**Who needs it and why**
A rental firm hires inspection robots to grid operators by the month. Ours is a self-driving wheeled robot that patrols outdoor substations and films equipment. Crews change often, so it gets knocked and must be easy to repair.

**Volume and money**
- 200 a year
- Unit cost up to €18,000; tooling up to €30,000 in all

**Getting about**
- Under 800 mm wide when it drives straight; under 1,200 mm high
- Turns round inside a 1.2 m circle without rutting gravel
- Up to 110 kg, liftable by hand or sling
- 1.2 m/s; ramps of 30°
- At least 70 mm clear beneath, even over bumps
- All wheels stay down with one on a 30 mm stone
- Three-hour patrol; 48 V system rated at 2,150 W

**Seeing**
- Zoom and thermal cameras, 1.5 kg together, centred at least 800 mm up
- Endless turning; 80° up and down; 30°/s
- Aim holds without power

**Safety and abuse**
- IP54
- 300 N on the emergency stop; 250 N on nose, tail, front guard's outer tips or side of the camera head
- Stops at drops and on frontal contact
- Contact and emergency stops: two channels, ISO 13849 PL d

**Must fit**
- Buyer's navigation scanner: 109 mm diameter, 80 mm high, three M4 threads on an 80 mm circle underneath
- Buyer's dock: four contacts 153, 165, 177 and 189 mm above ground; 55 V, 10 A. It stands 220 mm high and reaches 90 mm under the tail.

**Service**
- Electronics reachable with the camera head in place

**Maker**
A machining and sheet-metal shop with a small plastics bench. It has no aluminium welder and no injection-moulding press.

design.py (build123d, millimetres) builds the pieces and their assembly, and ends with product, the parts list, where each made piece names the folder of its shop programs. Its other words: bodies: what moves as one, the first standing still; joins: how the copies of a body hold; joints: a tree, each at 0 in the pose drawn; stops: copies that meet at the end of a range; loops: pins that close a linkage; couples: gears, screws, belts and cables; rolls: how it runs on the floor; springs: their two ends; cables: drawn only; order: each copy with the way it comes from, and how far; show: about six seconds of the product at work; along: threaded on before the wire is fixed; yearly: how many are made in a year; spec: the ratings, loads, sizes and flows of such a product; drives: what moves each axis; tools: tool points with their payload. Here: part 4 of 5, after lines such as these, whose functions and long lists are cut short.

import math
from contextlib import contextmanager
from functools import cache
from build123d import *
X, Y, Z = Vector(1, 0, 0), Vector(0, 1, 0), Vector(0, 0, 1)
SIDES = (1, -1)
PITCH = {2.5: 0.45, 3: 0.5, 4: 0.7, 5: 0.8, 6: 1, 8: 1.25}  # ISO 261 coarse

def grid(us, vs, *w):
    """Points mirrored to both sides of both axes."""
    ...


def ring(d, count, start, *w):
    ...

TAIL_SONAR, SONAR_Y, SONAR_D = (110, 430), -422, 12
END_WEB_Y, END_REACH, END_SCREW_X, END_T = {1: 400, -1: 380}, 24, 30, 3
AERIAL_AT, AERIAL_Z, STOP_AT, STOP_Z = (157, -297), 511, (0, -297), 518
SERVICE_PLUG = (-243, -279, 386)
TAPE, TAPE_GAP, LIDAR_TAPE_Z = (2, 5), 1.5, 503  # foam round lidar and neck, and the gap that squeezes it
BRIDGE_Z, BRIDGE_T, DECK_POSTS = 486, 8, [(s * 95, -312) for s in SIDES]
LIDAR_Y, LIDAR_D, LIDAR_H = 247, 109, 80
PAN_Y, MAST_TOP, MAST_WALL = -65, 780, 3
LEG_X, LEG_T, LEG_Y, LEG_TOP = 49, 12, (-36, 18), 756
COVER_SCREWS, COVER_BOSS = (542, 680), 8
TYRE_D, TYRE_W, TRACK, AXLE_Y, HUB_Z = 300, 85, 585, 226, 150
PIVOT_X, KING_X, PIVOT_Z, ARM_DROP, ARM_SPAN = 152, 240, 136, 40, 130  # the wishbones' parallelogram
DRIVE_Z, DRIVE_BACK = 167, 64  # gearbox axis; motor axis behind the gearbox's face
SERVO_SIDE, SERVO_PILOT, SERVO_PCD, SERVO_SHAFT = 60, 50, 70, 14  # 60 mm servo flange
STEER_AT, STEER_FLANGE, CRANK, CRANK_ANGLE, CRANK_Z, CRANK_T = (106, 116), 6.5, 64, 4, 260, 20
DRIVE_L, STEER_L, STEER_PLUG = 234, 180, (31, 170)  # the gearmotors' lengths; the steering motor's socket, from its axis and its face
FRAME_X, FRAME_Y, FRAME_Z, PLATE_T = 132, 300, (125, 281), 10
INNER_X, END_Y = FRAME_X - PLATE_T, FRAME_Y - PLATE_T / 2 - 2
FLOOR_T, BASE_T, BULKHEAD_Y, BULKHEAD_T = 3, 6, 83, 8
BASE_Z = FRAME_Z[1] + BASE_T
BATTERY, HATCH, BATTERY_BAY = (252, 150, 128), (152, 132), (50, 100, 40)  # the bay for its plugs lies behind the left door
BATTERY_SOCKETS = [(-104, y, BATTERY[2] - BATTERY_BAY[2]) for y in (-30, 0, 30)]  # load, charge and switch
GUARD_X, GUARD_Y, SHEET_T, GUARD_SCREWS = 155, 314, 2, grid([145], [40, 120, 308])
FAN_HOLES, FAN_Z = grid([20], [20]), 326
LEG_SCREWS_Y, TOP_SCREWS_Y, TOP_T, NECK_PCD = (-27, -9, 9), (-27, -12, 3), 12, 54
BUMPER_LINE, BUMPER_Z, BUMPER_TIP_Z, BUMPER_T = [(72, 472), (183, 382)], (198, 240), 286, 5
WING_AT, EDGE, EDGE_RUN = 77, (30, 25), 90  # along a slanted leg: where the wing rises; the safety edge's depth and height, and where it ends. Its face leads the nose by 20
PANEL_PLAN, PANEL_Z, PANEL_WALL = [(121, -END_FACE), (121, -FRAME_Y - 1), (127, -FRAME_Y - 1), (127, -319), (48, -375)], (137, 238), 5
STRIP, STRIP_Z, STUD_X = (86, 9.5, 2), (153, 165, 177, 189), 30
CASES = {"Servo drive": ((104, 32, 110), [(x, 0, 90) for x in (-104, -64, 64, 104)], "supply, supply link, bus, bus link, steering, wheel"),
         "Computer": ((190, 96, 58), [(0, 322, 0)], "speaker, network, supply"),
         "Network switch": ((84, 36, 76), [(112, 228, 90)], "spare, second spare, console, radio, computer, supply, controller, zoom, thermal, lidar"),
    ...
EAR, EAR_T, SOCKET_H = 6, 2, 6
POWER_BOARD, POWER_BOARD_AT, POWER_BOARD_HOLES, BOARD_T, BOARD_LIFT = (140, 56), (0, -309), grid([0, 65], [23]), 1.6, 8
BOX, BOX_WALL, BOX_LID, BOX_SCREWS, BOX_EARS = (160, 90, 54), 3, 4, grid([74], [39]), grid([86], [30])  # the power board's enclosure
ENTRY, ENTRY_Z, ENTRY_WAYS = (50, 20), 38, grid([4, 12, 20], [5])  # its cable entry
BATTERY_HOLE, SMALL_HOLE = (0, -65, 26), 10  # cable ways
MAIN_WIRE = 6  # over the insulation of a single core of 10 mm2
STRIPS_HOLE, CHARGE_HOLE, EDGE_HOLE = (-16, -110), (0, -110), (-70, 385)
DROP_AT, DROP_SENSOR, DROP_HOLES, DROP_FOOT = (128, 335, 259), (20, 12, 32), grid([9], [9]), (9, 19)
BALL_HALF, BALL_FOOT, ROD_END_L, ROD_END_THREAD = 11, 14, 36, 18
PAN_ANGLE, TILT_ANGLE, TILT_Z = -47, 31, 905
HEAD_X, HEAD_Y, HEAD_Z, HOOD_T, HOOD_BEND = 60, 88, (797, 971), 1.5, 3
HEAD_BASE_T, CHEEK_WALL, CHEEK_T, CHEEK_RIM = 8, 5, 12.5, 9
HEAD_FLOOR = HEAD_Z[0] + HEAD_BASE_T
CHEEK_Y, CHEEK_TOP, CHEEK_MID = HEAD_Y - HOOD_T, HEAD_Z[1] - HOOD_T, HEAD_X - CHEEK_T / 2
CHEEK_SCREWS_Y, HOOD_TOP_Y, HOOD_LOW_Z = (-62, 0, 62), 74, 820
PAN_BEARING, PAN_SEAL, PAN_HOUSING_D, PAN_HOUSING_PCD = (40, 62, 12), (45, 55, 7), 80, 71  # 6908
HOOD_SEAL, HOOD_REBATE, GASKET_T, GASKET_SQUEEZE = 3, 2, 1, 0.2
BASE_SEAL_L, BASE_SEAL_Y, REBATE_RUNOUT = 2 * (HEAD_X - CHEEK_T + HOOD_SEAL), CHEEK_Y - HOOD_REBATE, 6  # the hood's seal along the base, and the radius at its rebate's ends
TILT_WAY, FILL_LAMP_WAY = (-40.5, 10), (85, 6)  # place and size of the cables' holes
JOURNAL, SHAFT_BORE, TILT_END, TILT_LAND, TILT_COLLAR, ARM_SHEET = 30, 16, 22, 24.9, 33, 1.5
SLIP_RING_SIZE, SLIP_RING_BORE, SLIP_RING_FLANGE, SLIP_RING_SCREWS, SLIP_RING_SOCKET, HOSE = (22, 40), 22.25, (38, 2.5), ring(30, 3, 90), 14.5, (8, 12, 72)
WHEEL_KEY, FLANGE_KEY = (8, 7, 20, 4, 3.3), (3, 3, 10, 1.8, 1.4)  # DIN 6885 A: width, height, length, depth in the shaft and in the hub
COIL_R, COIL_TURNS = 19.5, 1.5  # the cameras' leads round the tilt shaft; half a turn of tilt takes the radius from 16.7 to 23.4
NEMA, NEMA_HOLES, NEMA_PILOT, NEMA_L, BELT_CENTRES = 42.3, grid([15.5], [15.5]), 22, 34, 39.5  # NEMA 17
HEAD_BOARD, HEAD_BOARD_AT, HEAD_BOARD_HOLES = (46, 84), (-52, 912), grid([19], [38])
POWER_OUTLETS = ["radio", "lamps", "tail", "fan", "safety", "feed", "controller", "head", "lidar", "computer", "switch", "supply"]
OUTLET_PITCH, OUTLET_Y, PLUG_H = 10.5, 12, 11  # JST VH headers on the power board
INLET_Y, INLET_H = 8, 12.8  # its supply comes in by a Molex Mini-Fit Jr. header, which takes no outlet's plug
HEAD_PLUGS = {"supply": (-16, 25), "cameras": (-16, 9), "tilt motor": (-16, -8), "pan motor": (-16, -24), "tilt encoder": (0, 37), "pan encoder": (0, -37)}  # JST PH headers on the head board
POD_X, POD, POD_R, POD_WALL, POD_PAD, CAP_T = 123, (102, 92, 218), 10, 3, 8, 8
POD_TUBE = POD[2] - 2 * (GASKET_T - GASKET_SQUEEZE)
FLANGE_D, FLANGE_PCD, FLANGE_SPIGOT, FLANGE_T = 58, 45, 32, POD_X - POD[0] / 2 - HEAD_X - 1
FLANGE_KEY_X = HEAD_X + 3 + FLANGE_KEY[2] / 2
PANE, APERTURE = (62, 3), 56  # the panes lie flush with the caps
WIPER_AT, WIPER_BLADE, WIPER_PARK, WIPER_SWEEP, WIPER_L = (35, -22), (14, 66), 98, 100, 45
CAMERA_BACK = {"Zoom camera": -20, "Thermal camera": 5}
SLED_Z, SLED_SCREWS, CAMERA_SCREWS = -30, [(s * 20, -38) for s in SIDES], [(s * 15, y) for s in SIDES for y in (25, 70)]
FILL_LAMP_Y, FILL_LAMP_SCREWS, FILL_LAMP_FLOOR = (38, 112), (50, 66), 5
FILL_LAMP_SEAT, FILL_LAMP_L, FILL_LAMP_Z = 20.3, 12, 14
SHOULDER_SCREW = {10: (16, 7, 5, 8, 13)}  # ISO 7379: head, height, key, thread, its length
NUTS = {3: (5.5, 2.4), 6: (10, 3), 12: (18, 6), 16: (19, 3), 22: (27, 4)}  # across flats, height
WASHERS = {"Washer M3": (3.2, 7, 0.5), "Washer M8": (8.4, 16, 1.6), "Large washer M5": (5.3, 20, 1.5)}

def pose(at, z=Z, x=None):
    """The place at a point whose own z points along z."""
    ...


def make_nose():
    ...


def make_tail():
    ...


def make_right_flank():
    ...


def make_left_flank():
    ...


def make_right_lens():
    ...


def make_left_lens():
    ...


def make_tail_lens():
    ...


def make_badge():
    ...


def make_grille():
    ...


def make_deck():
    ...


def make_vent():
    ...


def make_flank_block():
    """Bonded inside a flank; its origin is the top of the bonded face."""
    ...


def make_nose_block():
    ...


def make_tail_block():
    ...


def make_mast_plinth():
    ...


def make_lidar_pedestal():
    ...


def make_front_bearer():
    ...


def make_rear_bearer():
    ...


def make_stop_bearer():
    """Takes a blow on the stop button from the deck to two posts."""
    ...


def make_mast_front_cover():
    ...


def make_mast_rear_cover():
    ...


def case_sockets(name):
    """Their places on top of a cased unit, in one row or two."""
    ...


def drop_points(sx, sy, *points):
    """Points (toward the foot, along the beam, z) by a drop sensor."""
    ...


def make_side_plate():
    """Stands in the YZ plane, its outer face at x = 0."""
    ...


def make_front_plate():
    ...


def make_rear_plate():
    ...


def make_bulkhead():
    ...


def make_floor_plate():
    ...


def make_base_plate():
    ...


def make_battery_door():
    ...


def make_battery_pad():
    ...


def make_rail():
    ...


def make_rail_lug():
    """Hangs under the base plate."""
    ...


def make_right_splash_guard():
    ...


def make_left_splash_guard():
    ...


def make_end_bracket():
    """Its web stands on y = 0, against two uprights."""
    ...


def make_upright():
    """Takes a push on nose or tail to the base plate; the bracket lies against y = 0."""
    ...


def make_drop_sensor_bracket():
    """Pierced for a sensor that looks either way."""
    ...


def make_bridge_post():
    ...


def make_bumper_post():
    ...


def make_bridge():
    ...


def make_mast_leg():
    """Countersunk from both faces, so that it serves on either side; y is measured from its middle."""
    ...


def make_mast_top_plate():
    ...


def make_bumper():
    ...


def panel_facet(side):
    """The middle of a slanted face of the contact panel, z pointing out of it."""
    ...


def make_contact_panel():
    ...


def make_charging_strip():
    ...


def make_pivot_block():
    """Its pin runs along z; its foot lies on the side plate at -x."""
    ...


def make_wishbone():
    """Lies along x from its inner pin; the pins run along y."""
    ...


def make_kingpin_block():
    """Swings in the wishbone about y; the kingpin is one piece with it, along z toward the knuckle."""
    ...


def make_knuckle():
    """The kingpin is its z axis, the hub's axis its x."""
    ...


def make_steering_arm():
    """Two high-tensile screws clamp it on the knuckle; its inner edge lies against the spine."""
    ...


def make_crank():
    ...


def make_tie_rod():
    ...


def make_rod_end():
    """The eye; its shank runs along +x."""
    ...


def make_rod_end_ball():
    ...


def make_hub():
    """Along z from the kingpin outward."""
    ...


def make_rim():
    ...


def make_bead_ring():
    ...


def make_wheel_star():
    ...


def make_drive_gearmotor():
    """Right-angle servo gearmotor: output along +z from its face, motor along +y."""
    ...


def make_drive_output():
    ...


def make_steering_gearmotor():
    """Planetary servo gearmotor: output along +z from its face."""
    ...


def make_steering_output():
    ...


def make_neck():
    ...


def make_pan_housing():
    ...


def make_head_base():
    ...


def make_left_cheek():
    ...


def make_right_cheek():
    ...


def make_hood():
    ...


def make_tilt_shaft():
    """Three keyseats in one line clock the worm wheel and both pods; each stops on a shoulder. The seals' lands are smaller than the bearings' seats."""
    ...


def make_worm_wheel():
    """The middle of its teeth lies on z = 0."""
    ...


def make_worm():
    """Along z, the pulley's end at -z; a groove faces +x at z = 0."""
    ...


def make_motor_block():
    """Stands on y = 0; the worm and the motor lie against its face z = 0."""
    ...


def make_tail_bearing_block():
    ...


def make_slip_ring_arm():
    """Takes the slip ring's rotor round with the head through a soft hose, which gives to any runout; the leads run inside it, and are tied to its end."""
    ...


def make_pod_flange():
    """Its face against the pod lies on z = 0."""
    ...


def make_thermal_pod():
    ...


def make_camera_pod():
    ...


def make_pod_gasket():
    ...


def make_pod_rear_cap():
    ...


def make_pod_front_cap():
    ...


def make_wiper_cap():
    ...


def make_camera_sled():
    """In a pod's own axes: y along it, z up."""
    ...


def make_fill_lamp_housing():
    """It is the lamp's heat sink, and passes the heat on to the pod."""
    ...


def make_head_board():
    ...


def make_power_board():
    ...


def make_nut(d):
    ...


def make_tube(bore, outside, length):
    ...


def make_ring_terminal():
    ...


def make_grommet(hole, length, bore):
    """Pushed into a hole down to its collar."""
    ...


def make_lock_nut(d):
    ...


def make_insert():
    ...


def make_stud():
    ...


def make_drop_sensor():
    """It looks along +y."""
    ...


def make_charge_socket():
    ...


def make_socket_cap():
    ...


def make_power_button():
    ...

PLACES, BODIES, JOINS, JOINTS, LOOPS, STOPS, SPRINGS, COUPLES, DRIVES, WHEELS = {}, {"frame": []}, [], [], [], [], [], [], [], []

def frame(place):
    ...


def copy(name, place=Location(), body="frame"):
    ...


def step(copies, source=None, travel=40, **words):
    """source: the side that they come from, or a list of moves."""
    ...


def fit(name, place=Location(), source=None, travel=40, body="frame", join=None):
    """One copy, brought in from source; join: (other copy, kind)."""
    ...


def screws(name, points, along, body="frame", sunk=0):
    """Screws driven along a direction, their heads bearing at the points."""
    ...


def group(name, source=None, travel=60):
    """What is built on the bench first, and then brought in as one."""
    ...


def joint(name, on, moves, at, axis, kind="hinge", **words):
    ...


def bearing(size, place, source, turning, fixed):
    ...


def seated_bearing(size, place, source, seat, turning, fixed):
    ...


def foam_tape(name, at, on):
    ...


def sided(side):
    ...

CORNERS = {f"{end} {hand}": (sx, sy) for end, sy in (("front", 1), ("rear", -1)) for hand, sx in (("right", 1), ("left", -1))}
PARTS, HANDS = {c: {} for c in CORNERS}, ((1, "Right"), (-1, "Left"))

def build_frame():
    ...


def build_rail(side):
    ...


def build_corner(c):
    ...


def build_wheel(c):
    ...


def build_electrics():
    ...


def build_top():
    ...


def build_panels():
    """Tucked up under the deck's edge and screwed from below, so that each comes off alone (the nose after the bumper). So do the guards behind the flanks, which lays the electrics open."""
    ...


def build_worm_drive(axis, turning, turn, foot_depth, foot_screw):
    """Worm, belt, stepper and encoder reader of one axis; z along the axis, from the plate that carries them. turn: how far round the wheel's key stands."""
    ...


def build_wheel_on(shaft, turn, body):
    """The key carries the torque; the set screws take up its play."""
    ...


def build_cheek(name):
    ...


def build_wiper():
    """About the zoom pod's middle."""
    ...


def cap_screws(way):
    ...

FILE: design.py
def build_pod(side, shaft, tube, camera, window):
    """Its rear cap goes on last, when the leads out of the shaft have been plugged in."""
    half, x = POD[2] / 2, side * POD_X
    flange = pose((x - side * POD[0] / 2, 0, 0), side * X, Y)
    gasket = lambda s: fit("Pod gasket", pose((0, s * (POD_TUBE - GASKET_SQUEEZE) / 2, 0), s * Y, X), s * Y, 5, "pods")
    fit("Flange key", pose((side * FLANGE_KEY_X, TILT_END / 2 - FLANGE_KEY[3], 0), Y, X), Y, 6, "pods", (shaft, "press"))
    with group(tube, side * X, 20):
        pod = fit(tube, pose((x, 0, 0), -side * Y, side * X), body="pods")
        if side > 0:
            fit("Lamp grommet", pose((x, FILL_LAMP_WAY[0], POD[1] / 2 - POD_WALL), -Z), -Z, 10, "pods", (pod, "press"))
        with frame(flange):
            fit("Pod flange", Location(), -Z, 20, "pods")
            screws("Countersunk screw M4x16", ring(FLANGE_PCD, 4, 45, -FLANGE_T), Z, "pods")
        with frame(Pos(x, 0, 0)):
            gasket(1)
            with group(camera, Y, 140):
                front = fit("Wiper cap" if side > 0 else "Pod front cap", pose((0, half, 0), Y, -X), body="pods")
                fit(window, pose((0, half + CAP_T - PANE[1], 0), Y), Y, 10, "pods", (front, "glue"))
                if side > 0:
                    build_wiper()
                with group(f"{camera} on its sled", -Y):
                    fit("Camera sled", body="pods")
                    fit(camera, Location(), Z, body="pods")
                    screws("Cap screw M3x6", [(*p, SLED_Z - SHEET_T) for p in CAMERA_SCREWS], Z, "pods")
                screws("Cap screw M3x6", [(u, half - SHEET_T, v) for u, v in SLED_SCREWS], Y, "pods")
            cap_screws(1)
            if side > 0:
                housing = fit("Fill lamp housing", (0, 0, POD[1] / 2), Z, body="pods")
                screws("Black cap screw M3x8", [(0, y, POD[1] / 2 + FILL_LAMP_FLOOR) for y in FILL_LAMP_SCREWS], -Z, "pods")
                fit("Fill lamp", pose((0, FILL_LAMP_Y[1] - FILL_LAMP_L, POD[1] / 2 + FILL_LAMP_Z), Y), Y, 20, "pods", (housing, "glue"))
    with frame(flange):
        for toward in (-X, Y):
            screws("Set screw M5x16", [toward * (TILT_END / 2 + 15.99) - Z * (FLANGE_T / 2)], -toward, "pods")
    with frame(Pos(x, 0, 0)):
        gasket(-1)
        fit("Pod rear cap", pose((0, -half, 0), -Y, X), -Y, 20, "pods")
        cap_screws(-1)


HEAD = Pos(0, PAN_Y, 0) * Rot(0, 0, PAN_ANGLE)
PODS = Pos(0, 0, TILT_Z) * Rot(TILT_ANGLE, 0, 0)
TILT_DRIVE = pose((HEAD_X - CHEEK_WALL, 0, TILT_Z), -X, -Z)


def build_head():
    with group("head", Z, 40):
        with frame(Pos(0, PAN_Y, 0)):
            neck = fit("Neck")
            slip_ring = [copy("Slip ring", (0, 0, LEG_TOP)), copy("Slip ring rotor", (0, 0, LEG_TOP), "head")]
            step(slip_ring, -Z, 60)
            screws("Cap screw M3x8", [(*p, LEG_TOP - SLIP_RING_FLANGE[1]) for p in SLIP_RING_SCREWS], Z)
            fit("Slip ring hose", (0, 0, LEG_TOP + SLIP_RING_SIZE[1] + 1), Z, 80, "head", (slip_ring[1], "press"))
        with frame(HEAD):
            with frame(Pos(0, 0, HEAD_FLOOR)):
                with group("pan bearing", Z, 80):
                    seat = fit("Pan housing", body="head")
                    JOINS.extend([seated_bearing(6908, Pos(0, 0, k * PAN_BEARING[2]), -Z, seat, "frame", "head"), neck, "press"] for k in (1, 0))
                    with group("head base", -Z):
                        base = fit("Head base", body="head")
                        fit("Pan seal", pose((0, 0, -PAN_SEAL[2]), Z), Z, 15, "head", (base, "press"))
                        for side in SIDES:
                            with sided(side):
                                fit("Base seal", Location(), Y, 10, "head", (base, "glue"))
                    screws("Countersunk screw M4x16", ring(PAN_HOUSING_PCD, 4, 0, -HEAD_BASE_T), Z, "head")
                build_worm_drive("pan", build_wheel_on(neck, -PAN_ANGLE, "frame"), -PAN_ANGLE, HEAD_BASE_T, "Black button screw M4x16")
            with group("right cheek", Z, 180):
                with frame(Pos(HEAD_X, 0, TILT_Z)):
                    cheeks = [build_cheek("Right cheek")]
                with group("tilt shaft", -X, 40):
                    with frame(PODS):
                        shaft = fit("Tilt shaft", pose((0, 0, 0), X, -Y), body="pods")
                    with frame(TILT_DRIVE):
                        wheel = build_wheel_on(shaft, -90 - TILT_ANGLE, "pods")
                    rings = [bearing(6805, pose((s * (HEAD_X - CHEEK_T), 0, TILT_Z), s * X), s * X, "pods", "head") for s in SIDES]
                    with frame(PODS):
                        fit("Small grommet", pose((TILT_WAY[0], -JOURNAL / 2, 0), -Y), -Y, 8, "pods", (shaft, "press"))
                with frame(TILT_DRIVE):
                    build_worm_drive("tilt", wheel, -90 - TILT_ANGLE, CHEEK_WALL, "Black button screw M4x12")
                with frame(pose((HEAD_X - CHEEK_WALL, *HEAD_BOARD_AT), -X, -Y)):
                    step([copy("Head standoff", (*p, 0), "head") for p in HEAD_BOARD_HOLES], Z, 10)
                    screws("Countersunk screw M3x8", [(*p, -CHEEK_WALL) for p in HEAD_BOARD_HOLES], Z, "head")
                    fit("Head board", (0, 0, 10), Z, 10, "head")
                    screws("Cap screw M3x6", [(*p, 10 + BOARD_T) for p in HEAD_BOARD_HOLES], -Z, "head")
            with group("left cheek", -X), frame(Pos(-HEAD_X, 0, TILT_Z) * Rot(0, 0, 180)):
                cheeks.append(build_cheek("Left cheek"))
            for (inner, outer), seat in zip(rings, cheeks):
                JOINS.extend([[inner, shaft, "press"], [outer, seat, "glue"]])  # retaining compound
            screws("Countersunk screw M4x16", [(s * CHEEK_MID, y, HEAD_Z[0]) for s in SIDES for y in CHEEK_SCREWS_Y], Z, "head")
            joint("pan", "frame", "head", (0, 0, HEAD_FLOOR + PAN_BEARING[2]), Z)
            joint("tilt", "head", "pods", (0, 0, TILT_Z), X, range=[-90 - TILT_ANGLE, 90 - TILT_ANGLE])
            with frame(PODS):
                build_pod(1, shaft, "Camera pod", "Zoom camera", "Zoom window")
                build_pod(-1, shaft, "Thermal pod", "Thermal camera", "Thermal window")
            fit("Hood", Location(), Z, 180, "head")
            screws("Black button screw M3x6", grid([CHEEK_MID], [HOOD_TOP_Y], HEAD_Z[1]), -Z, "head")
            for s in SIDES:
                screws("Black button screw M3x6", [(t * CHEEK_MID, s * HEAD_Y, HOOD_LOW_Z) for t in SIDES], -s * Y, "head")
        fit("Mast top plate", (0, 0, LEG_TOP), -Z)
        screws("Cap screw M6x25", [(x, PAN_Y + y, LEG_TOP - TOP_T) for x, y in ring(NECK_PCD, 4, 45)], Z)
    for s in SIDES:
        screws("Countersunk screw M5x20", [(s * (LEG_X + LEG_T / 2), y, LEG_TOP - TOP_T / 2) for y in TOP_SCREWS_Y], -s * X)
    foam_tape("Neck tape", (0, PAN_Y, MAST_TOP - TAPE[1]), neck)
    for s, name in ((1, "Mast front cover"), (-1, "Mast rear cover")):
        fit(name, Location(), [85 * Y, 200 * X] if s > 0 else -Y, 80)
        screws("Black cap screw M4x16", [(t * LEG_X, LEG_Y[s > 0] + s * COVER_BOSS, z) for t in SIDES for z in COVER_SCREWS], -s * Y, sunk=85)


build_frame()
for name in CORNERS:
    build_corner(name)
for hand in SIDES:
    build_rail(hand)
build_electrics()
build_top()
build_head()
for name in CORNERS:
    build_wheel(name)
build_panels()
fit("Service plug", Location(SERVICE_PLUG, (0, 0, -45)), -X, 60, "service plug")
joint("service plug", "frame", "service plug", SERVICE_PLUG, Z, "ball", slack=True)


# ---------------------------------------------------------------- the harness

def lead(d, finish, *corners, radius=None):
    """A cable along straight runs with rounded corners; a corner is a point, or (body, point) off the frame."""
    bodies, points = zip(*[(c[0], Vector(c[1])) if isinstance(c, tuple) and isinstance(c[0], str) else ("frame", Vector(c)) for c in corners])
    runs = [b - a for a, b in zip(points, points[1:])]
    through = [(bodies[0], points[0], runs[0])]
    for k, (before, after) in enumerate(zip(runs, runs[1:])):
        reach = min((radius or 4 * d) * math.tan(math.radians(before.get_angle(after)) / 2), before.length * (0.48 if k else 0.95), after.length * (0.48 if k < len(runs) - 2 else 0.95))
        through += [(bodies[k + 1], points[k + 1] + run.normalized() * s * reach, run) for s, run in ((-1, before), (1, after))]
    through.append((bodies[-1], points[-1], runs[-1]))
    CABLES.append({"d": d, "finish": finish, "through": [[body, [round(v, 2) for v in at], [round(v, 4) for v in run.normalized()]] for body, at, run in through]})


def over(d, finish, start, end, z, *plan):
    """Up from one socket, along a plan at the height z, and down to the other."""
    lead(d, finish, start, *[(x, y, z) for x, y in [(start.X, start.Y), *plan, (end.X, end.Y)]], end)


def pair(start, end, heights, *plan):
    """Plus and minus of the drives' rail side by side: up from one socket, along each leg of a plan at its height, and down to the other."""
    spots = [Vector(start.X, start.Y), *map(Vector, plan), Vector(end.X, end.Y)]
    lefts = [Z.cross(b - a).normalized() for a, b in zip(spots, spots[1:])]
    asides = [(a + b) * (MAIN_WIRE / 2 / (1 + a.dot(b))) for a, b in zip([lefts[0], *lefts], [*lefts, lefts[-1]])]
    levels = [start.Z, *heights, end.Z]
    for s, finish in ((1, HEAVY), (-1, LIGHT)):
        lead(MAIN_WIRE, finish, *[at + aside * s + Z * z for at, aside, *zs in zip(spots, asides, levels, levels[1:]) for z in dict.fromkeys(zs)])


def socket(name, label, unit=0):
    (_, _, high), places, _ = CASES[name]
    x, y, turn = places[unit]
    return Vector(x, y, BASE_Z + high + SOCKET_H) + Vector(case_sockets(name)[label]).rotate(Axis.Z, turn)


def outlet(name, z):
    """From a header of the power board, out through its own way of the cable entry, and up to the height z."""
    k = POWER_OUTLETS.index(name)
    row, high = (INLET_Y, INLET_H) if name == "supply" else (OUTLET_Y, PLUG_H)
    (u, v), x, y = ENTRY_WAYS[k], OUTLET_PITCH * (k - (len(POWER_OUTLETS) - 1) / 2), POWER_BOARD_AT[1] + row
    level, wall = BASE_Z + ENTRY_Z + v, POWER_BOARD_AT[1] + BOX[1] / 2
    return [(x, y, BASE_Z + BOARD_LIFT + BOARD_T + high), (x, y, level), (u, wall - 14, level), (u, wall + 27 - v, level), (u, wall + 27 - v, z)]


def fed(name, end, z, *plan):
    """From the power board along a plan at the height z, and down to a socket."""
    lead(4, LIGHT, *outlet(name, z), *[(x, y, z) for x, y in [*plan, (end.X, end.Y)]], end)


def on_head(*points):
    return [("head", (HEAD * Location(p)).position) for p in points]


def on_pods(*points):
    return [("pods", (HEAD * PODS * Location(p)).position) for p in points]


def head_plug(name, off=0):
    u, v = HEAD_PLUGS[name]
    return HEAD_X - CHEEK_WALL - 10 - BOARD_T - 6 - off, HEAD_BOARD_AT[0] - u, HEAD_BOARD_AT[1] + v


def wire_chassis():
    load, charge, switch = (Vector(x, y, FRAME_Z[0] + z - 4) for x, y, z in BATTERY_SOCKETS)
    top, way_y, fuse = FRAME_Z[0] + BATTERY[2], BATTERY_HOLE[1], socket("Main fuse", "battery")
    pair(load, fuse, [top + 7, 358], (-2, way_y - 3))
    pair(socket("Main fuse", "contactor"), socket("Contactor", "in"), [398])
    over(5, HEAVY, socket("Main fuse", "converter"), socket("Converter", "in"), 385, (50, -182), (100, -182))
    fed("supply", socket("Converter", "out"), 385, (22, -272), (100, -272))
    pair(socket("Contactor", "out"), socket("Servo drive", "supply"), [435] * 3, (-146, -170), (-146, -80))
    for unit in range(3):
        pair(socket("Servo drive", "supply link", unit), socket("Servo drive", "supply", unit + 1), [424])
        over(4, SIGNAL, socket("Servo drive", "bus link", unit), socket("Servo drive", "bus", unit + 1), 418)
    for unit, (x, _, _) in enumerate(CASES["Servo drive"][1]):
        sx, sy = math.copysign(1, x), 1 if abs(x) < 80 else -1
        over(7, MOTOR, socket("Servo drive", "wheel", unit), Vector(sx * (INNER_X - DRIVE_BACK), sy * AXLE_Y, DRIVE_Z + DRIVE_L), 436, *[(sx * 84, 10), (sx * 70, -90)] * (sy < 0))
        start, plug = socket("Servo drive", "steering", unit), Vector(sx * (STEER_AT[0] - STEER_PLUG[0]), sy * STEER_AT[1], BASE_Z + STEER_PLUG[1])
        lead(6, MOTOR, start, (start.X, start.Y, plug.Z), (sx * 52, sy * 60, plug.Z), (sx * 52, plug.Y, plug.Z), plug)
    inlet, button = ([panel_facet(side).from_local_coords((0, 0, -deep - more)) for more in (0, 28)] for side, deep in ((-1, 22), (1, 24)))
    lug, (x, y), strips, plug, cathode = PANEL_PLAN[-1][1] + PANEL_WALL + 6.2, STRIPS_HOLE, *[socket("Charge diode", label) for label in ("strips", "socket", "battery")]
    for z, (u, v) in zip(STRIP_Z, grid([1.6], [1.6])):
        lead(3, HEAVY, (15 - STUD_X, lug, z), (u, lug, z), (u, -330, z), (x + u, -275, 190 - v), (x + u, y + v, 190 - v), (x + u, y + v, 332 + v), (strips.X + u, strips.Y + v, 332 + v), strips + Vector(u, v))
    lead(6, HEAVY, *inlet, (-5, -275, 204), (*CHARGE_HOLE, 204), (*CHARGE_HOLE, 342), (plug.X, plug.Y, 342), plug)
    lead(6, HEAVY, cathode, (cathode.X, cathode.Y, 350), (60, -140, 350), (5, way_y + 5, 350), (5, way_y + 5, top + 4), (-60, -10, top + 4), (charge.X, charge.Y, top + 4), charge)
    lead(3, SIGNAL, *button, (18, -275, 180), (18, -105, 180), (18, -105, top + 3.5), (18, -40, top + 3.5), (-60, switch.Y, top + 3.5), (switch.X, switch.Y, top + 3.5), switch)

def wire_safety():
    safety, stop = lambda label: socket("Safety controller", label), Vector(*STOP_AT, STOP_Z - 46)
    fed("safety", safety("supply"), 366, (-4, -180))
    fed("feed", safety("feed"), 374, (-4, -190), (-60, -190))
    over(4, STOP_LOOP, safety("contactor"), socket("Contactor", "coil"), 380, (-128, -205))
    over(4, STOP_LOOP, safety("button"), stop, 442, (-20, -200))
    over(4, STOP_LOOP, safety("drives"), socket("Servo drive", "bus"), 420, (-138, -150), (-138, -30))
    over(4, SIGNAL, safety("bus"), socket("Motion controller", "bus"), 366, (-14, -90))
    edge, start = Vector(EDGE_HOLE[0], BUMPER_LINE[0][1] + EDGE[0] / 2, BUMPER_Z[0]), safety("edge")
    lead(4, STOP_LOOP, start, *[(x, y, 392) for x, y in ((start.X, start.Y), (-6, -85), (-6, 130), (-20, 165), (-20, 270), EDGE_HOLE)], (*EDGE_HOLE, edge.Z - 14), edge - Z * 14, edge)
    for c, (sx, sy) in CORNERS.items():
        *start, grommet = drop_points(sx, sy, (0, -12.7, DROP_AT[2] + 1.4), (0, -22, DROP_AT[2] + 10.7), (0, -22, 380))
        end, plan = socket("Motion controller", c), [(24, 285), (24, 165), (16, 130)] if sy > 0 else [(112, -286), (24, -266), (24, -180), (17, -100), (17, -20)]
        lead(3, SIGNAL, *start, grommet, *[(sx * x, y, 380) for x, y in plan], (end.X, end.Y, 380), end)


def wire_body():
    switch = lambda label: socket("Network switch", label)
    fed("controller", socket("Motion controller", "supply"), 400, (4, -100))
    fed("computer", socket("Computer", "supply"), 412, (12, 140), (20, 165), (20, 270))
    fed("switch", switch("supply"), 405, (18, -85), (18, 100), (60, 160))
    fed("radio", socket("Radio", "supply"), 405, (-18, -85), (-18, 100), (-60, 160))
    over(5, NETWORK, switch("computer"), socket("Computer", "network"), 395, (100, 290))
    over(5, NETWORK, switch("radio"), socket("Radio", "network"), 422)
    over(5, NETWORK, socket("Motion controller", "network"), switch("controller"), 446, (0, 120), (50, 180))
    lidar = Vector(0, LIDAR_Y, BRIDGE_Z)
    fed("lidar", lidar + X * 4, 452, (12, 130), (20, 165), (20, 205))
    over(5, NETWORK, switch("lidar"), lidar - X * 4, 458)
    for s, hand in HANDS:
        over(3, NETWORK, socket("Radio", f"{hand.lower()} aerial"), Vector(s * AERIAL_AT[0], AERIAL_AT[1], AERIAL_Z - 13), 450, *[(-60, 205), (140, 205)] * (s > 0), (s * 142, 160), (s * 145, -200))
        start = socket("Motion controller", f"{hand.lower()} sonar")
        lead(3, SIGNAL, start, (start.X, start.Y, 410), (s * 8, -100, 410), (s * 8, -260, 410), (s * TAIL_SONAR[0], -345, TAIL_SONAR[1]), (s * TAIL_SONAR[0], SONAR_Y + 22, TAIL_SONAR[1]))
    lead(4, LIGHT, *outlet("lamps", 416), (-14, -85, 416), (-14, 130, 416), (-20, 165, 416), (-20, 280, 416), (-140, 370, 424), (-156, 406.5, 424))
    lead(3, LIGHT, (-136, 427.5, 424), (-120, 405, 424), (120, 405, 424), (136, 427.5, 424))
    lead(4, LIGHT, *outlet("tail", 420), (-40, -380, 470), (-40, -417, 490))
    lead(4, LIGHT, *outlet("fan", 362), (0, -364, 362), (0, -364, FAN_Z), (0, -END_WEB_Y[-1] - END_T / 2, FAN_Z))
    lead(3, SIGNAL, socket("Computer", "speaker"), (-63, 322, 370), (-28, 376, 358), (-28, 376, FAN_Z), (-15, 386, FAN_Z))
    (x, y, z), service = SERVICE_PLUG, socket("Motion controller", "service")
    lead(7, "#a9a6a0 plastic", ("service plug", (x, y, z - 4)), (x, y + 8, 465), (-212, -238, 503), (-160, -182, 511), (-70, -136, 520), (60, -134, 521), (86, -70, 519), (88, 70, 516), (60, 126, 535), (-55, 122, 533), (-111, 102, 508),
         (-192, 51, 492), (-228, 4, 434), (-230, -34, 370), (-222, -74, 332), (-205, -148, 293), (-168, -200, 293), (-170, -332, 302), (-125, -345, 345), (-70, -332, 388), (-14, -275, 388), (-12, -120, 388), (service.X, service.Y, 388), service, radius=60)


def wire_mast():
    rising = lambda start, z, *plan: [start, *[(x, y, z) for x, y in [(start.X, start.Y), *plan]]]
    runs = [(1, -5.5, 4, LIGHT, [*outlet("head", 430), (4, -40, 430)]), (1, 0, 4, STOP_LOOP, rising(socket("Safety controller", "head motors"), 446, (-60, -150), (0, -85), (0, -30))),
            (1, 5.5, 4, SIGNAL, rising(socket("Motion controller", "head"), 400)),
            *[(-1, y, 5, NETWORK, rising(socket("Network switch", label), 466, (40, 150), (-4 + y, 40))) for y, label in ((-3, "zoom"), (3, "thermal"))]]
    for s, y, d, finish, start in runs:
        lead(d, finish, *start, (s * 22, y, 466 if s < 0 else 450), (s * 22, y, 505), (s * 37, y, 538), (s * 37, y, 715), (s * 4, PAN_Y + y, 720), (s * 4, PAN_Y + y, LEG_TOP - SLIP_RING_SOCKET))


def coil(k):
    """The way of the k-th camera lead, from under the tilt shaft, round it and into its side hole."""
    wrap, steps, (u, v) = 360 * COIL_TURNS + TILT_ANGLE, 19, grid([1.4], [1.4])[3 - k]
    r, start = COIL_R * 360 * COIL_TURNS / wrap, -10 - 2.7 * k
    turns = [(start - 12 * t / 360, r * math.cos(math.radians(t)), TILT_Z + r * math.sin(math.radians(t))) for t in (wrap * n / steps for n in range(steps - 1))]
    tilted = [(PODS.inverse() * Location(p)).position for p in turns[steps // 2:]]
    return [*on_head((start, r, TILT_Z - 26), *turns[:steps // 2]), *on_pods(*tilted, (TILT_WAY[0] + u, -23, v + 5), (TILT_WAY[0] + u, -17, v), (TILT_WAY[0] + u, 0, v))], v


def wire_head():
    rotor, hose = LEG_TOP + SLIP_RING_SIZE[1] + 10, LEG_TOP + SLIP_RING_SIZE[1] + HOSE[2] + 7
    beside = lambda z: [(28, -29, z), (28, -29, 871), (16, -31, 869), (7, -21, 870), (5, -15, 874)]  # down past the tilt wheel
    lead(3, LIGHT, *on_head(head_plug("supply"), head_plug("supply", 9), *beside(925), (1, -1.5, hose), (1, -1.5, rotor)))
    lead(2.5, MOTOR, *on_head(head_plug("pan motor"), head_plug("pan motor", 10), (18, -58, 900), (4, -70, 912), (4, -70, 890.5)))
    lead(2.5, MOTOR, *on_head(head_plug("tilt motor"), head_plug("tilt motor", 10), (27, -45, 930), (20, -40, 958), (-22, 20, 960), (-22, 74, 958), (-22, 71, 905)))
    lead(2, SIGNAL, *on_head(head_plug("pan encoder"), head_plug("pan encoder", 8), (31, -30, 876), (40, -24, 869), (42, -30, 860.5), (33, -30, 860.5)))
    lead(2, SIGNAL, *on_head(head_plug("tilt encoder"), head_plug("tilt encoder", 14), (4, -10, 950), (4, 26, 930), (6, 27, 880), (6, 28, 863), (-0.5, 30, 863), (-0.5, 30, 872)))
    for k, (s, camera, finish) in enumerate((s, camera, finish) for s, camera in ((1, "Zoom camera"), (-1, "Thermal camera")) for finish in (LIGHT, NETWORK)):
        (round_shaft, z), back, x = coil(k), CAMERA_BACK[camera], s * (POD_X + 8 - 16 * (k % 2))
        start = [(-1.4 * s, 1.4, rotor), (-1.4 * s, 1.4, hose)] if k % 2 else [head_plug("cameras"), head_plug("cameras", 9), *[(u, v - s * 1.4, w + 2) for u, v, w in beside(910)], (-8, -8, 876)]
        lead(2.5, finish, *on_head(*start), *round_shaft, *on_pods((s * 88, 0, z), (s * 88, back - 30, z), (x, back - 30, 0), (x, back + 4, 0)))
    lead(3, LIGHT, *on_pods((POD_X, FILL_LAMP_WAY[0] - 1, 28), (POD_X, FILL_LAMP_WAY[0], POD[1] / 2 + 10), (POD_X, FILL_LAMP_Y[1] - 12, POD[1] / 2 + 10)), radius=7)
    for s, finish in ((1, HEAVY), (0, LIGHT), (-1, SIGNAL)):
        x, z = POD_X + WIPER_AT[0], WIPER_AT[1] + 3 * s
        lead(2, finish, *on_pods((POD_X + 25, 20, z), (x, 20, z), (x, POD[2] / 2 - WIPER_L, z)))


# Rails
#   48 V, 50 A: battery > main fuse > contactor > four servo drives, by two single wires of 10 mm2 all the way; all eight motors at their rating draw 45 A. The contactor charges the drives through its resistor before it closes. The power button wakes the pack.
#   55 V, 10 A: strips (two to each pole) and socket, each through its own fuse and diode > the battery's charge port. Neither the battery nor the hand charger can make the strips live, nor the dock the socket.
#   24 V, 6 A: the holder's 5 A fuse > converter > power board, which fuses an outlet each for computer, switch, radio, motion controller, safety controller and its switched feed, lidar, head, front lamps, tail lamp and fan.
#   24 V, 3 A, switched: safety controller > the contactor's coil, and > slip ring > the head's two stepper drivers.
#   12 V, 1.5 A and 3.3 V: made on the head board, for the cameras, and for its processor and encoders.
# Drivers and inputs
#   Each servo drive runs one corner: the wheel motor and the steering motor, each with its brake and encoder, by one hybrid cable. CAN and both safe-torque-off lines are looped from the safety controller through all four.
#   Stop button and safety edge go to the safety controller, by two watched channels each. Either one takes the torque off the drives, opens the contactor, whose mirror contact is read back, and cuts the head's motors; all eight brakes close.
#   The stop latches, and the motion controller is told by CAN. It ends only when the button is pulled out and the operator resets it; while the edge is still pressed, a reset allows nothing but creeping backward.
#   The edge gives 17 mm, the stopping way from 0.3 m/s: that is the speed when the lidar sees anything within a metre of the robot's whole width.
#   Sonars and the four drop sensors go to the motion controller, as does the service lead; the loudspeaker to the computer; the aerials to the radio; lidar, radio, computer, controller and both cameras to the switch.
#   Both 24 V lines, CAN and two Ethernet lines rise beside the mast's legs, under its covers, to the slip ring's socket. 24 V and CAN go on to the head board, which drives both steppers and reads both encoders;
#   each camera gets its Ethernet line and 12 V through a coil round the tilt shaft and then its bore, and the zoom camera switches the fill lamp and commands the wiper, whose servo has 12 V, ground and a signal wire.
#   These four leads have keyed plugs of 7.5 x 4.5, which pass the shaft's side hole one by one before its slit grommet goes in.
# Each line below is a sheathed cable with all its cores; the leads of the drives' rail, the strips and the wiper are single wires. Plugs and cable ties are left undrawn
CABLES = []
HEAVY, LIGHT, MOTOR, SIGNAL, NETWORK, STOP_LOOP = "#b3261e plastic", "black plastic", "#e07a1f plastic", "#77797d plastic", "#2f8f4e plastic", "#d9b21f plastic"
wire_chassis()
wire_safety()
wire_body()
wire_mast()
wire_head()


# ---------------------------------------------------------------- the product

ALU, SHEET_ALU, STAINLESS, BRONZE = "aluminium 6061-T6", "aluminium 5052-H32", "stainless steel 303", "phosphor bronze"
BARE, BLACK, GLOSS, BLUE, POD_BLUE = "aluminium", "#1b1c1f paint", "#121315 paint", "#2a7fd6 paint", "#1f9ae0 paint"
MADE = {
    ("ABS", GLOSS): "Nose, Tail, Right flank, Left flank",
    ("ABS", BLUE): "Deck",
    ("acrylic", "#d9dadc plastic"): "Vent",
    ("acrylic", "#f4f4f2 plastic"): "Right lens, Left lens",
    ("acrylic", "#d8202c plastic"): "Tail lens",
    ("ASA", GLOSS): "Mast front cover, Mast rear cover, Mast plinth, Lidar pedestal, Badge",
    ("ASA", "black plastic"): "Grille, Flank block, Nose block, Tail block, Front bearer, Rear bearer, Stop bearer, Contact panel",
    (ALU, BARE): "Side plate, Bulkhead, Base plate, Rail, Rail lug, Bridge post, Upright, Bridge, Mast leg, Mast top plate, Pivot block, Wishbone, Knuckle, Pan housing, Motor block, Tail bearing block",
    (ALU, BLACK): "Front plate, Rear plate, Bumper post, Wheel star, Neck, Head base, Left cheek, Right cheek, Pod flange, Pod front cap, Wiper cap, Pod rear cap, Fill lamp housing",
    ("aluminium A356", BLACK): "Rim",
    (ALU, "#14a5d6 paint"): "Bead ring",
    ("aluminium 7075-T6", BARE): "Crank",
    ("aluminium 6063-T6", POD_BLUE): "Camera pod, Thermal pod",
    (SHEET_ALU, BLACK): "Floor plate, Battery door, Right splash guard, Left splash guard, Hood",
    (SHEET_ALU, BARE): "End bracket, Drop sensor bracket, Camera sled, Slip ring arm",
    (STAINLESS, "stainless steel"): "Tie rod, Tilt shaft",
    ("structural steel S355", "zinc steel"): "Steering arm",
    ("alloy steel 42CrMo4", "zinc steel"): "Hub, Kingpin block",
    ("alloy steel 42CrMo4", "steel"): "Worm",
    ("structural steel S355", BLACK): "Bumper",
    (BRONZE, "bronze"): "Worm wheel",
    ("copper", "nickel"): "Charging strip",
    ("foam", "black foam"): "Battery pad",
    ("silicone", "black rubber"): "Pod gasket",
    ("FR4", "green"): "Power board, Head board",
}


def bought(name, material, finish, grams, *threads):
    return {"bought": name, "material": material, "finish": finish, "grams": grams, **({"threads": list(threads)} if threads else {})}


def thread(male, d, start, end, pitch=None):
    return {"male": male, "d": d, "pitch": pitch or PITCH[d], "from": list(start), "to": list(end)}


def sockets(d, points, depth):
    return [thread(False, d, p, (p[0], p[1], p[2] + depth)) for p in points]


DRIVE = "servo gearmotor 48 V 400 W, right-angle planetary gearbox 30:1, with encoder and brake, IP65"
STEERING = "servo gearmotor 48 V 100 W, planetary gearbox 100:1, with absolute encoder and spring-applied brake, IP65"
HALF_SHAFT, DAMPER = "telescopic half shaft with two booted constant-velocity ball joints, 52 degrees, bores 14, 60 N m", "coil-over damper 191 mm, stroke 35, spring 15 N/mm, free length 107"
ROD_END, STEPPER = "rod end M6, high misalignment, with flanged spacers", "hybrid stepping motor with plug socket, 42 mm flange, 24 V 1.3 A, 0.26 N m"
LIDAR, AERIAL, STOP = "lidar, 16 beams, 24 V 12 W", "whip aerial, bulkhead M12", "low-profile emergency stop button with yellow disc, 22 mm, two channels"
SOCKET, SLIP_RING = "charging socket 22 mm, 60 V 20 A, with cap", "flanged capsule slip ring 22 mm with plug socket, 18 ways: two supplies, CAN and two Ethernet lines"
WIPER, BLADE = "geared servo motor for a camera wiper, 12 V 2 W, with sealed M8 bush", "camera wiper arm with rubber blade, 52 long"
GROMMETS = {"Battery grommet": (BATTERY_HOLE[2], BASE_T, 22), "Small grommet": (SMALL_HOLE, BASE_T + 1, 8), "Lamp grommet": (FILL_LAMP_WAY[1], POD_WALL, 3)}  # hole, length, bore
PIECES = {
    **{name: {"folder": name.lower().replace(" ", "_"), "material": material, "finish": finish} for (material, finish), names in MADE.items() for name in names.split(", ")},
    "Drive gearmotor": bought(DRIVE, "aluminium", "#2b2d31 paint", 3300, *sockets(5, ring(SERVO_PCD, 4, 45, 0), -10)),
    "Drive output": bought(DRIVE, "steel", "steel", 100),
    "Steering gearmotor": bought(STEERING, "aluminium", "#2b2d31 paint", 1700),
    "Steering output": bought(STEERING, "steel", "steel", 80, *sockets(5, [(0, 0, BASE_Z - CRANK_Z - 0.5)], -12.5)),
    "CV joint housing": bought(HALF_SHAFT, "hardened steel", "steel", 135),
    "CV joint ball": bought(HALF_SHAFT, "bearing steel", "steel", 0.5),
    "CV joint cage": bought(HALF_SHAFT, "hardened steel", "steel", 6),
    "CV joint boot": bought(HALF_SHAFT, "rubber CR", "black rubber", 6),
    "Half shaft sleeve": bought(HALF_SHAFT, "hardened steel", "steel", 50),
    "Half shaft spline": bought(HALF_SHAFT, "hardened steel", "steel", 58),
    "Damper body": bought(DAMPER, "aluminium", BARE, 110),
    "Damper rod": bought(DAMPER, "steel", "chrome", 110),
    "Spring": bought(DAMPER, "spring steel", "#2b8fe0 paint", 90),
    "Rod end": bought(ROD_END, "stainless steel", "steel", 16, thread(True, 6, (ROD_END_L - ROD_END_THREAD, 0, 0), (ROD_END_L, 0, 0))),
    "Rod end ball": bought(ROD_END, "stainless steel", "steel", 13),
    "Tyre": bought("solid rubber tyre 300 x 85, block tread", "rubber NR", "black rubber", 2700),
    "Bush": bought("dry-running polymer flange bearing 10 E10 x 12 x 9", "filled pa6 with solid lubricant", "dark grey plastic", 0.65),
    "Kingpin bush": bought("dry-running polymer flange bearing 15 E10 x 17 x 17", "filled pa6 with solid lubricant", "dark grey plastic", 1.4),
    "Kingpin shim": bought("shim ring DIN 988 15 x 21 x 1", "stainless steel", "steel", 1.3),
    "Kingpin circlip": {**bought("shaft circlip DIN 471 15 x 1", "stainless spring steel", "steel", 0.7), "flexible": True},
    "Wheel key": bought("parallel key DIN 6885 A 8 x 7 x 20", "steel C45", "steel", 8),
    "Flange key": bought("parallel key DIN 6885 A 3 x 3 x 10", "steel C45", "steel", 0.7),
    **{name: bought(f"slit push-in cable grommet for a hole of {hole}", "rubber EPDM", "black rubber", round(0.005 * hole * (length + 2), 1)) for name, (hole, length, _) in GROMMETS.items()},
    "Circlip": {**bought("bore circlip DIN 472 47 x 1.75", "spring steel", "blackened steel", 7), "flexible": True},
    "Cross pin": bought("spring pin ISO 8752 5 x 28", "stainless spring steel", "steel", 2.8),
    "Battery": bought("lithium battery pack 48 V 30 Ah in a sealed case, IP65, with protection board and thermistor", "aluminium", "#24476b paint", 8200),
    "Servo drive": bought("two-channel servo drive 48 V, 2 x 15 A, CAN, with two brake outputs and safe torque off, IP65", "aluminium", "#30343a paint", 450),
    "Computer": bought("fanless industrial computer 24 V 35 W, IP65", "aluminium", BARE, 1400),
    "Network switch": bought("Ethernet switch, 8 ports, 24 V 3 W, IP65", "steel", "#30343a paint", 260),
    "Radio": bought("wireless client 24 V 6 W, IP65", "steel", "#30343a paint", 320),
    "Converter": bought("isolated DC-DC converter 48 V to 24 V, 150 W, potted", "aluminium", BARE, 380),
    "Main fuse": bought("sealed holder with two bolt-in fuses, 58 V, 50 A and 5 A", "PBT", "black plastic", 45),
    "Charge diode": bought("dual ideal-diode module 60 V 20 A with a 15 A fuse in each input, potted", "aluminium", "black paint", 40),
    "Contactor": bought("sealed DC contactor 48 V 100 A with precharge resistor and mirror contact, coil 24 V", "PBT", "black plastic", 240),
    "Safety controller": bought("safety controller 24 V 3 W, PL d, two dual-channel inputs, monitored reset, safe outputs 3 A, CAN, IP65", "PBT", "#d9b21f plastic", 200),
    "Board box": bought("die-cast enclosure 160 x 90 x 54 with feet and an opening for a cable entry, IP66", "aluminium", "#9da1a6 paint", 350, *sockets(3, [(*p, BOARD_LIFT) for p in POWER_BOARD_HOLES], -6), *sockets(4, [(*p, BOX[2]) for p in BOX_SCREWS], -10)),
    "Box lid": bought("lid for a die-cast enclosure 160 x 90", "aluminium", "#9da1a6 paint", 150),
    "Box gasket": bought("flat gasket for a die-cast enclosure 160 x 90", "silicone", "black rubber", 2),
    "Cable entry": bought("split cable entry, 12 ways of 4 mm, IP66", "rubber EPDM", "black rubber", 12),
    "Motion controller": bought("motion controller with gyroscope, CAN, 24 V 3 W, IP65", "aluminium", "#30343a paint", 160),
    "Drop sensor": bought("laser distance sensor 24 V 1 W, range 600 mm, IP67", "PBT", "black plastic", 25),
    "Fan": bought("fan 50 x 10, 24 V 1.5 W, IP55", "PBT", "black plastic", 20),
    "Speaker": bought("intercom loudspeaker with microphone, 50 mm, 8 ohm 3 W", "steel", "black plastic", 60),
    "Lidar": bought(LIDAR, "aluminium", BARE, 450, *sockets(4, ring(80, 3, 90, 0), 8)),
    "Lidar window": bought(LIDAR, "PC", "#12302a plastic", 300),
    "Lidar cap": bought(LIDAR, "aluminium", BARE, 120),
    "Aerial base": bought(AERIAL, "ASA", "white plastic", 25, thread(True, 12, (0, 0, 0), (0, 0, -13), 1)),
    "Aerial seal": bought(AERIAL, "rubber EPDM", "black rubber", 0.5),
    "Aerial stub": bought(AERIAL, "brass", "chrome", 10),
    "Aerial whip": bought(AERIAL, "stainless steel", "blackened steel", 4),
    "Service plug": bought("moulded plug of the service lead", "PVC", "#a9a6a0 plastic", 30),
    "Stop button": bought(STOP, "PA6", "#e8b820 plastic", 40, thread(True, 22, (0, 0, 0), (0, 0, -46), 1)),
    "Stop seal": bought(STOP, "rubber EPDM", "black rubber", 1.7),
    "Stop mushroom": bought(STOP, "PA6", "#d81e34 plastic", 8),
    "Charge socket": bought(SOCKET, "zinc", "nickel", 55, thread(True, 22, (0, 0, 0), (0, 0, -20), 1)),
    "Socket cap": bought(SOCKET, "TPE", "#3a78c8 plastic", 2),
    "Power button": bought("latching push button 16 mm, 24 V, IP67", "PA6", "#d81e34 plastic", 12, thread(True, 16, (0, 0, 0), (0, 0, -22), 1)),
    "Panel nut M22": bought("panel nut M22 x 1", "brass", "nickel", 8, thread(False, 22, (0, 0, 0), (0, 0, NUTS[22][1]), 1)),
    "Panel nut M16": bought("panel nut M16 x 1", "brass", "nickel", 3, thread(False, 16, (0, 0, 0), (0, 0, NUTS[16][1]), 1)),
    "Sonar": bought("ultrasonic sensor 12 mm, 24 V", "PBT", "black plastic", 10),
    "Safety edge": bought("pressure-sensitive safety edge, two channels, self-adhesive, hollow 30 x 25, overtravel 17", "rubber EPDM", "#2c2d30 rubber", 170),
    **{name: bought("self-adhesive LED strip, white, 24 V 2 W", "silicone", "white plastic", 3) for name in ("Right lamp", "Left lamp")},
    "Tail lamp": bought("self-adhesive LED strip, red, 24 V 2 W", "silicone", "white plastic", 7),
    "Fill lamp": bought("LED spot module 20 mm, 12 V 3 W, IP67", "aluminium", "white plastic", 9),
    "Stepper": bought(STEPPER, "laminated steel", "black paint", 220, *sockets(3, [(*p, 0) for p in NEMA_HOLES], -4.5)),
    "Stepper shaft": bought(STEPPER, STAINLESS, "ground steel", 5),
    "Motor pulley": bought("timing pulley GT2, 20 teeth, bore 5", "aluminium", BARE, 5, thread(False, 3, (8, 0, 11.2), (2.5, 0, 11.2))),
    "Worm pulley": bought("timing pulley GT2, 40 teeth, bore 8", "aluminium", BARE, 13, thread(False, 3, (8, 0, 11.2), (4, 0, 11.2))),
    "Belt": bought("timing belt GT2, 6 wide, 140 long", "rubber CR", "black rubber", 1.5),
    "Encoder ring": bought("magnetic encoder ring 44, bore 30", "steel", "blackened steel", 35),
    "Encoder reader": bought("magnetic encoder reader, absolute, 3.3 V", "PBT", "black plastic", 8),
    "Slip ring": bought(SLIP_RING, "PBT", "black plastic", 30),
    "Slip ring rotor": bought(SLIP_RING, "PBT", "black plastic", 5),
    "Slip ring hose": bought("silicone hose 8 x 12", "silicone", "white plastic", 5),
    "Wiper motor": bought(WIPER, "steel", "steel", 40, thread(True, 8, (0, 0, 0), (0, 0, CAP_T))),
    "Wiper shaft": bought(WIPER, STAINLESS, "steel", 2),
    "Wiper arm": bought(BLADE, "stainless steel", "black paint", 4),
    "Wiper blade": bought(BLADE, "rubber EPDM", "black rubber", 0.4),
    **{name: bought("self-adhesive closed-cell EPDM foam tape 2 x 5", "foam", "black foam", 0.4) for name in ("Lidar tape", "Neck tape")},
    "Ring terminal": bought("crimped ring terminal M3, 1.5 mm2", "copper", "nickel", 0.6),
    "Large washer M5": bought("large washer DIN 9054 5.3 x 20 x 1.5", "stainless steel", "stainless steel", 3.4),
    "Hood seal": bought("self-adhesive closed-cell EPDM foam strip 3 x 3", "foam", "black foam", 0.7),
    "Base seal": bought(f"self-adhesive closed-cell EPDM foam strip 3 x 3, {BASE_SEAL_L:g} long", "foam", "black foam", 0.15),
    "Pan seal": bought("shaft seal 45 x 55 x 7", "rubber NBR", "black rubber", 7),
    "Tilt seal": bought("shaft seal 25 x 32 x 4", "rubber NBR", "black rubber", 2),
    "Bearing 6005 inner ring": bought("ball bearing 6005-2RS, 25 x 47 x 12", "bearing steel", "steel", 25),
    "Bearing 6005 outer ring": bought("ball bearing 6005-2RS, 25 x 47 x 12", "bearing steel", "steel", 55),
    "Bearing 6908 inner ring": bought("ball bearing 6908-2RS, 40 x 62 x 12", "bearing steel", "steel", 45),
    "Bearing 6908 outer ring": bought("ball bearing 6908-2RS, 40 x 62 x 12", "bearing steel", "steel", 65),
    **{f"Bearing {size} {part} ring": {"bought": f"BEARING {size}"} for size in (6805, 688) for part in ("inner", "outer")},
    "Zoom camera": bought("network zoom camera block, 30 x, 12 V 6 W", "aluminium", "black paint", 380, *sockets(3, [(*p, SLED_Z) for p in CAMERA_SCREWS], 6)),
    "Thermal camera": bought("network thermal camera 384 x 288, 12 V 4 W", "aluminium", "black paint", 330, *sockets(3, [(*p, SLED_Z) for p in CAMERA_SCREWS], 6)),
    "Zoom window": bought("glass window 62 x 3, coated", "glass", "clear", 23),
    "Thermal window": bought("germanium window 62 x 3, coated", "glass", "#3a3440 paint", 48),
    "Head standoff": bought("hexagon standoff M3 x 10, female-female, brass", "brass", "brass", 1.6, thread(False, 3, (0, 0, 10), (0, 0, 0))),
    "Clinch nut": {"bought": "CLINCH M4"}, "Lock nut": {"bought": "ISO10511 M3"}, "Insert": {"bought": "INSERT M4x6"}, "Stud": {"bought": "STUD M3x16"},
    "Lock nut M8": {"bought": "ISO7040 M8"}, "Washer M8": {"bought": "ISO7089 M8"}, "Washer M3": {"bought": "ISO7089 M3"}, "Lock dowel": {"bought": "ISO2338 10x30"},
    "Nut M3": {"bought": "ISO4032 M3"}, "Thin nut M6": {"bought": "ISO4035 M6"}, "Thin nut M12": {"bought": "ISO4035 M12x1"},
}
STANDARDS = {"cap": "ISO4762", "button": "ISO7380", "countersunk": "ISO10642", "set": "ISO4026"}
HIGH_TENSILE = {"Button screw M6x30": "10.9", "Cap screw M6x35": "12.9 zinc flake", "Cap screw M6x18": "10.9"}  # they clamp the tie rods' balls and the steering arms
for name in [n for n in PLACES if " screw " in n]:
    *_, kind, _, size = name.lower().split()
    if kind == "shoulder":
        d, length = map(int, size.split("x"))
        m, tip = SHOULDER_SCREW[d][3:]
        PIECES[name] = bought(f"shoulder screw ISO 7379 {d} x {length}, thread M{m} x {tip}, class 12.9, zinc flake", "alloy steel 42CrMo4", "zinc steel", round(0.0062 * d * d * (length + 15)), thread(True, m, (0, 0, -length), (0, 0, -length - tip)))
    elif name in HIGH_TENSILE:
        PIECES[name] = {"bought": f"{STANDARDS[kind]} M{size[1:]} {HIGH_TENSILE[name]}", "finish": "zinc steel"}
    else:
        PIECES[name] = {"bought": f"{STANDARDS[kind]} M{size[1:]}", "finish": "black paint" if name.startswith("Black") else "stainless steel"}
PIECES["Black button screw M3x6"]["bought"] += " with thread lock"  # bought coated: they draw the hood's springy sides in

LEVEL = {f"{c} suspension": 0 for c in CORNERS}
AHEAD, SPIN = ({f"{c} steer": angle * sx * sy for c, (sx, sy) in CORNERS.items()} for angle in (0, math.degrees(math.atan2(AXLE_Y, KING_X))))

if __name__ == "__main__":
    assembly = Compound(children=[
        *[at * make_side_plate() for at in PLACES["Side plate"]],  # Side plate
        *[at * make_pivot_block() for at in PLACES["Pivot block"]],  # Pivot block
        *[at * make_front_plate() for at in PLACES["Front plate"]],  # Front plate
        *[at * make_bumper_post() for at in PLACES["Bumper post"]],  # Bumper post
        *[at * make_rear_plate() for at in PLACES["Rear plate"]],  # Rear plate
        *[at * make_contact_panel() for at in PLACES["Contact panel"]],  # Contact panel
        *[at * make_charging_strip() for at in PLACES["Charging strip"]],  # Charging strip
        *[at * make_bulkhead() for at in PLACES["Bulkhead"]],  # Bulkhead
        *[at * make_floor_plate() for at in PLACES["Floor plate"]],  # Floor plate
        *[at * make_base_plate() for at in PLACES["Base plate"]],  # Base plate
        *[at * make_bridge_post() for at in PLACES["Bridge post"]],  # Bridge post
        *[at * make_upright() for at in PLACES["Upright"]],  # Upright
        *[at * make_crank() for at in PLACES["Crank"]],  # Crank
        *[at * make_tie_rod() for at in PLACES["Tie rod"]],  # Tie rod
        *[at * make_drop_sensor_bracket() for at in PLACES["Drop sensor bracket"]],  # Drop sensor bracket
        *[at * make_battery_door() for at in PLACES["Battery door"]],  # Battery door
        *[at * make_battery_pad() for at in PLACES["Battery pad"]],  # Battery pad
        *[at * make_wishbone() for at in PLACES["Wishbone"]],  # Wishbone
        *[at * make_knuckle() for at in PLACES["Knuckle"]],  # Knuckle
        *[at * make_kingpin_block() for at in PLACES["Kingpin block"]],  # Kingpin block
        *[at * make_hub() for at in PLACES["Hub"]],  # Hub
        *[at * make_steering_arm() for at in PLACES["Steering arm"]],  # Steering arm
        *[at * make_rail() for at in PLACES["Rail"]],  # Rail
        *[at * make_rail_lug() for at in PLACES["Rail lug"]],  # Rail lug
        *[at * make_power_board() for at in PLACES["Power board"]],  # Power board
        *[at * make_end_bracket() for at in PLACES["End bracket"]],  # End bracket
        *[at * make_bridge() for at in PLACES["Bridge"]],  # Bridge
        *[at * make_mast_leg() for at in PLACES["Mast leg"]],  # Mast leg
        *[at * make_front_bearer() for at in PLACES["Front bearer"]],  # Front bearer
        *[at * make_rear_bearer() for at in PLACES["Rear bearer"]],  # Rear bearer
        *[at * make_stop_bearer() for at in PLACES["Stop bearer"]],  # Stop bearer
        *[at * make_deck() for at in PLACES["Deck"]],  # Deck
        *[at * make_mast_plinth() for at in PLACES["Mast plinth"]],  # Mast plinth
        *[at * make_lidar_pedestal() for at in PLACES["Lidar pedestal"]],  # Lidar pedestal
        *[at * make_neck() for at in PLACES["Neck"]],  # Neck
        *[at * make_pan_housing() for at in PLACES["Pan housing"]],  # Pan housing
        *[at * make_head_base() for at in PLACES["Head base"]],  # Head base
        *[at * make_worm_wheel() for at in PLACES["Worm wheel"]],  # Worm wheel
        *[at * make_motor_block() for at in PLACES["Motor block"]],  # Motor block
        *[at * make_worm() for at in PLACES["Worm"]],  # Worm
        *[at * make_tail_bearing_block() for at in PLACES["Tail bearing block"]],  # Tail bearing block
        *[at * make_slip_ring_arm() for at in PLACES["Slip ring arm"]],  # Slip ring arm
        *[at * make_right_cheek() for at in PLACES["Right cheek"]],  # Right cheek
        *[at * make_tilt_shaft() for at in PLACES["Tilt shaft"]],  # Tilt shaft
        *[at * make_head_board() for at in PLACES["Head board"]],  # Head board
        *[at * make_left_cheek() for at in PLACES["Left cheek"]],  # Left cheek
        *[at * make_camera_pod() for at in PLACES["Camera pod"]],  # Camera pod
        *[at * make_pod_flange() for at in PLACES["Pod flange"]],  # Pod flange
        *[at * make_pod_gasket() for at in PLACES["Pod gasket"]],  # Pod gasket
        *[at * make_wiper_cap() for at in PLACES["Wiper cap"]],  # Wiper cap
        *[at * make_camera_sled() for at in PLACES["Camera sled"]],  # Camera sled
        *[at * make_fill_lamp_housing() for at in PLACES["Fill lamp housing"]],  # Fill lamp housing
        *[at * make_pod_rear_cap() for at in PLACES["Pod rear cap"]],  # Pod rear cap
        *[at * make_thermal_pod() for at in PLACES["Thermal pod"]],  # Thermal pod
        *[at * make_pod_front_cap() for at in PLACES["Pod front cap"]],  # Pod front cap
        *[at * make_hood() for at in PLACES["Hood"]],  # Hood
        *[at * make_mast_top_plate() for at in PLACES["Mast top plate"]],  # Mast top plate
        *[at * make_mast_front_cover() for at in PLACES["Mast front cover"]],  # Mast front cover
        *[at * make_mast_rear_cover() for at in PLACES["Mast rear cover"]],  # Mast rear cover
        *[at * make_rim() for at in PLACES["Rim"]],  # Rim
        *[at * make_wheel_star() for at in PLACES["Wheel star"]],  # Wheel star
        *[at * make_bead_ring() for at in PLACES["Bead ring"]],  # Bead ring
        *[at * make_right_splash_guard() for at in PLACES["Right splash guard"]],  # Right splash guard
        *[at * make_right_flank() for at in PLACES["Right flank"]],  # Right flank
        *[at * make_vent() for at in PLACES["Vent"]],  # Vent
        *[at * make_flank_block() for at in PLACES["Flank block"]],  # Flank block
        *[at * make_left_splash_guard() for at in PLACES["Left splash guard"]],  # Left splash guard
        *[at * make_left_flank() for at in PLACES["Left flank"]],  # Left flank
        *[at * make_nose() for at in PLACES["Nose"]],  # Nose
        *[at * make_right_lens() for at in PLACES["Right lens"]],  # Right lens
        *[at * make_left_lens() for at in PLACES["Left lens"]],  # Left lens
        *[at * make_badge() for at in PLACES["Badge"]],  # Badge
        *[at * make_grille() for at in PLACES["Grille"]],  # Grille
        *[at * make_nose_block() for at in PLACES["Nose block"]],  # Nose block
        *[at * make_tail() for at in PLACES["Tail"]],  # Tail
        *[at * make_tail_lens() for at in PLACES["Tail lens"]],  # Tail lens
        *[at * make_tail_block() for at in PLACES["Tail block"]],  # Tail block
        *[at * make_bumper() for at in PLACES["Bumper"]],  # Bumper
        *[at * make_drive_gearmotor() for at in PLACES["Drive gearmotor"]],  # Drive gearmotor
        *[at * make_drive_output() for at in PLACES["Drive output"]],  # Drive output
        *[at * make_insert() for at in PLACES["Insert"]],  # Insert
        *[at * make_stud() for at in PLACES["Stud"]],  # Stud
        *[at * make_tube(*WASHERS["Washer M3"]) for at in PLACES["Washer M3"]],  # Washer M3
        *[at * make_nut(3) for at in PLACES["Nut M3"]],  # Nut M3
        *[at * make_ring_terminal() for at in PLACES["Ring terminal"]],  # Ring terminal
        *[at * make_charge_socket() for at in PLACES["Charge socket"]],  # Charge socket
        *[at * make_socket_cap() for at in PLACES["Socket cap"]],  # Socket cap
        *[at * make_nut(22) for at in PLACES["Panel nut M22"]],  # Panel nut M22
        *[at * make_power_button() for at in PLACES["Power button"]],  # Power button
        *[at * make_nut(16) for at in PLACES["Panel nut M16"]],  # Panel nut M16
        *[at * make_grommet(*GROMMETS["Battery grommet"]) for at in PLACES["Battery grommet"]],  # Battery grommet
        *[at * make_grommet(*GROMMETS["Small grommet"]) for at in PLACES["Small grommet"]],  # Small grommet
        *[at * make_steering_gearmotor() for at in PLACES["Steering gearmotor"]],  # Steering gearmotor
        *[at * make_steering_output() for at in PLACES["Steering output"]],  # Steering output
        *[at * make_tube(*WASHERS["Large washer M5"]) for at in PLACES["Large washer M5"]],  # Large washer M5

        *[at * make_rod_end() for at in PLACES["Rod end"]],  # Rod end
        *[at * make_rod_end_ball() for at in PLACES["Rod end ball"]],  # Rod end ball
        *[at * make_nut(6) for at in PLACES["Thin nut M6"]],  # Thin nut M6
        *[at * make_drop_sensor() for at in PLACES["Drop sensor"]],  # Drop sensor
        *[at * make_lock_nut(3) for at in PLACES["Lock nut"]],  # Lock nut
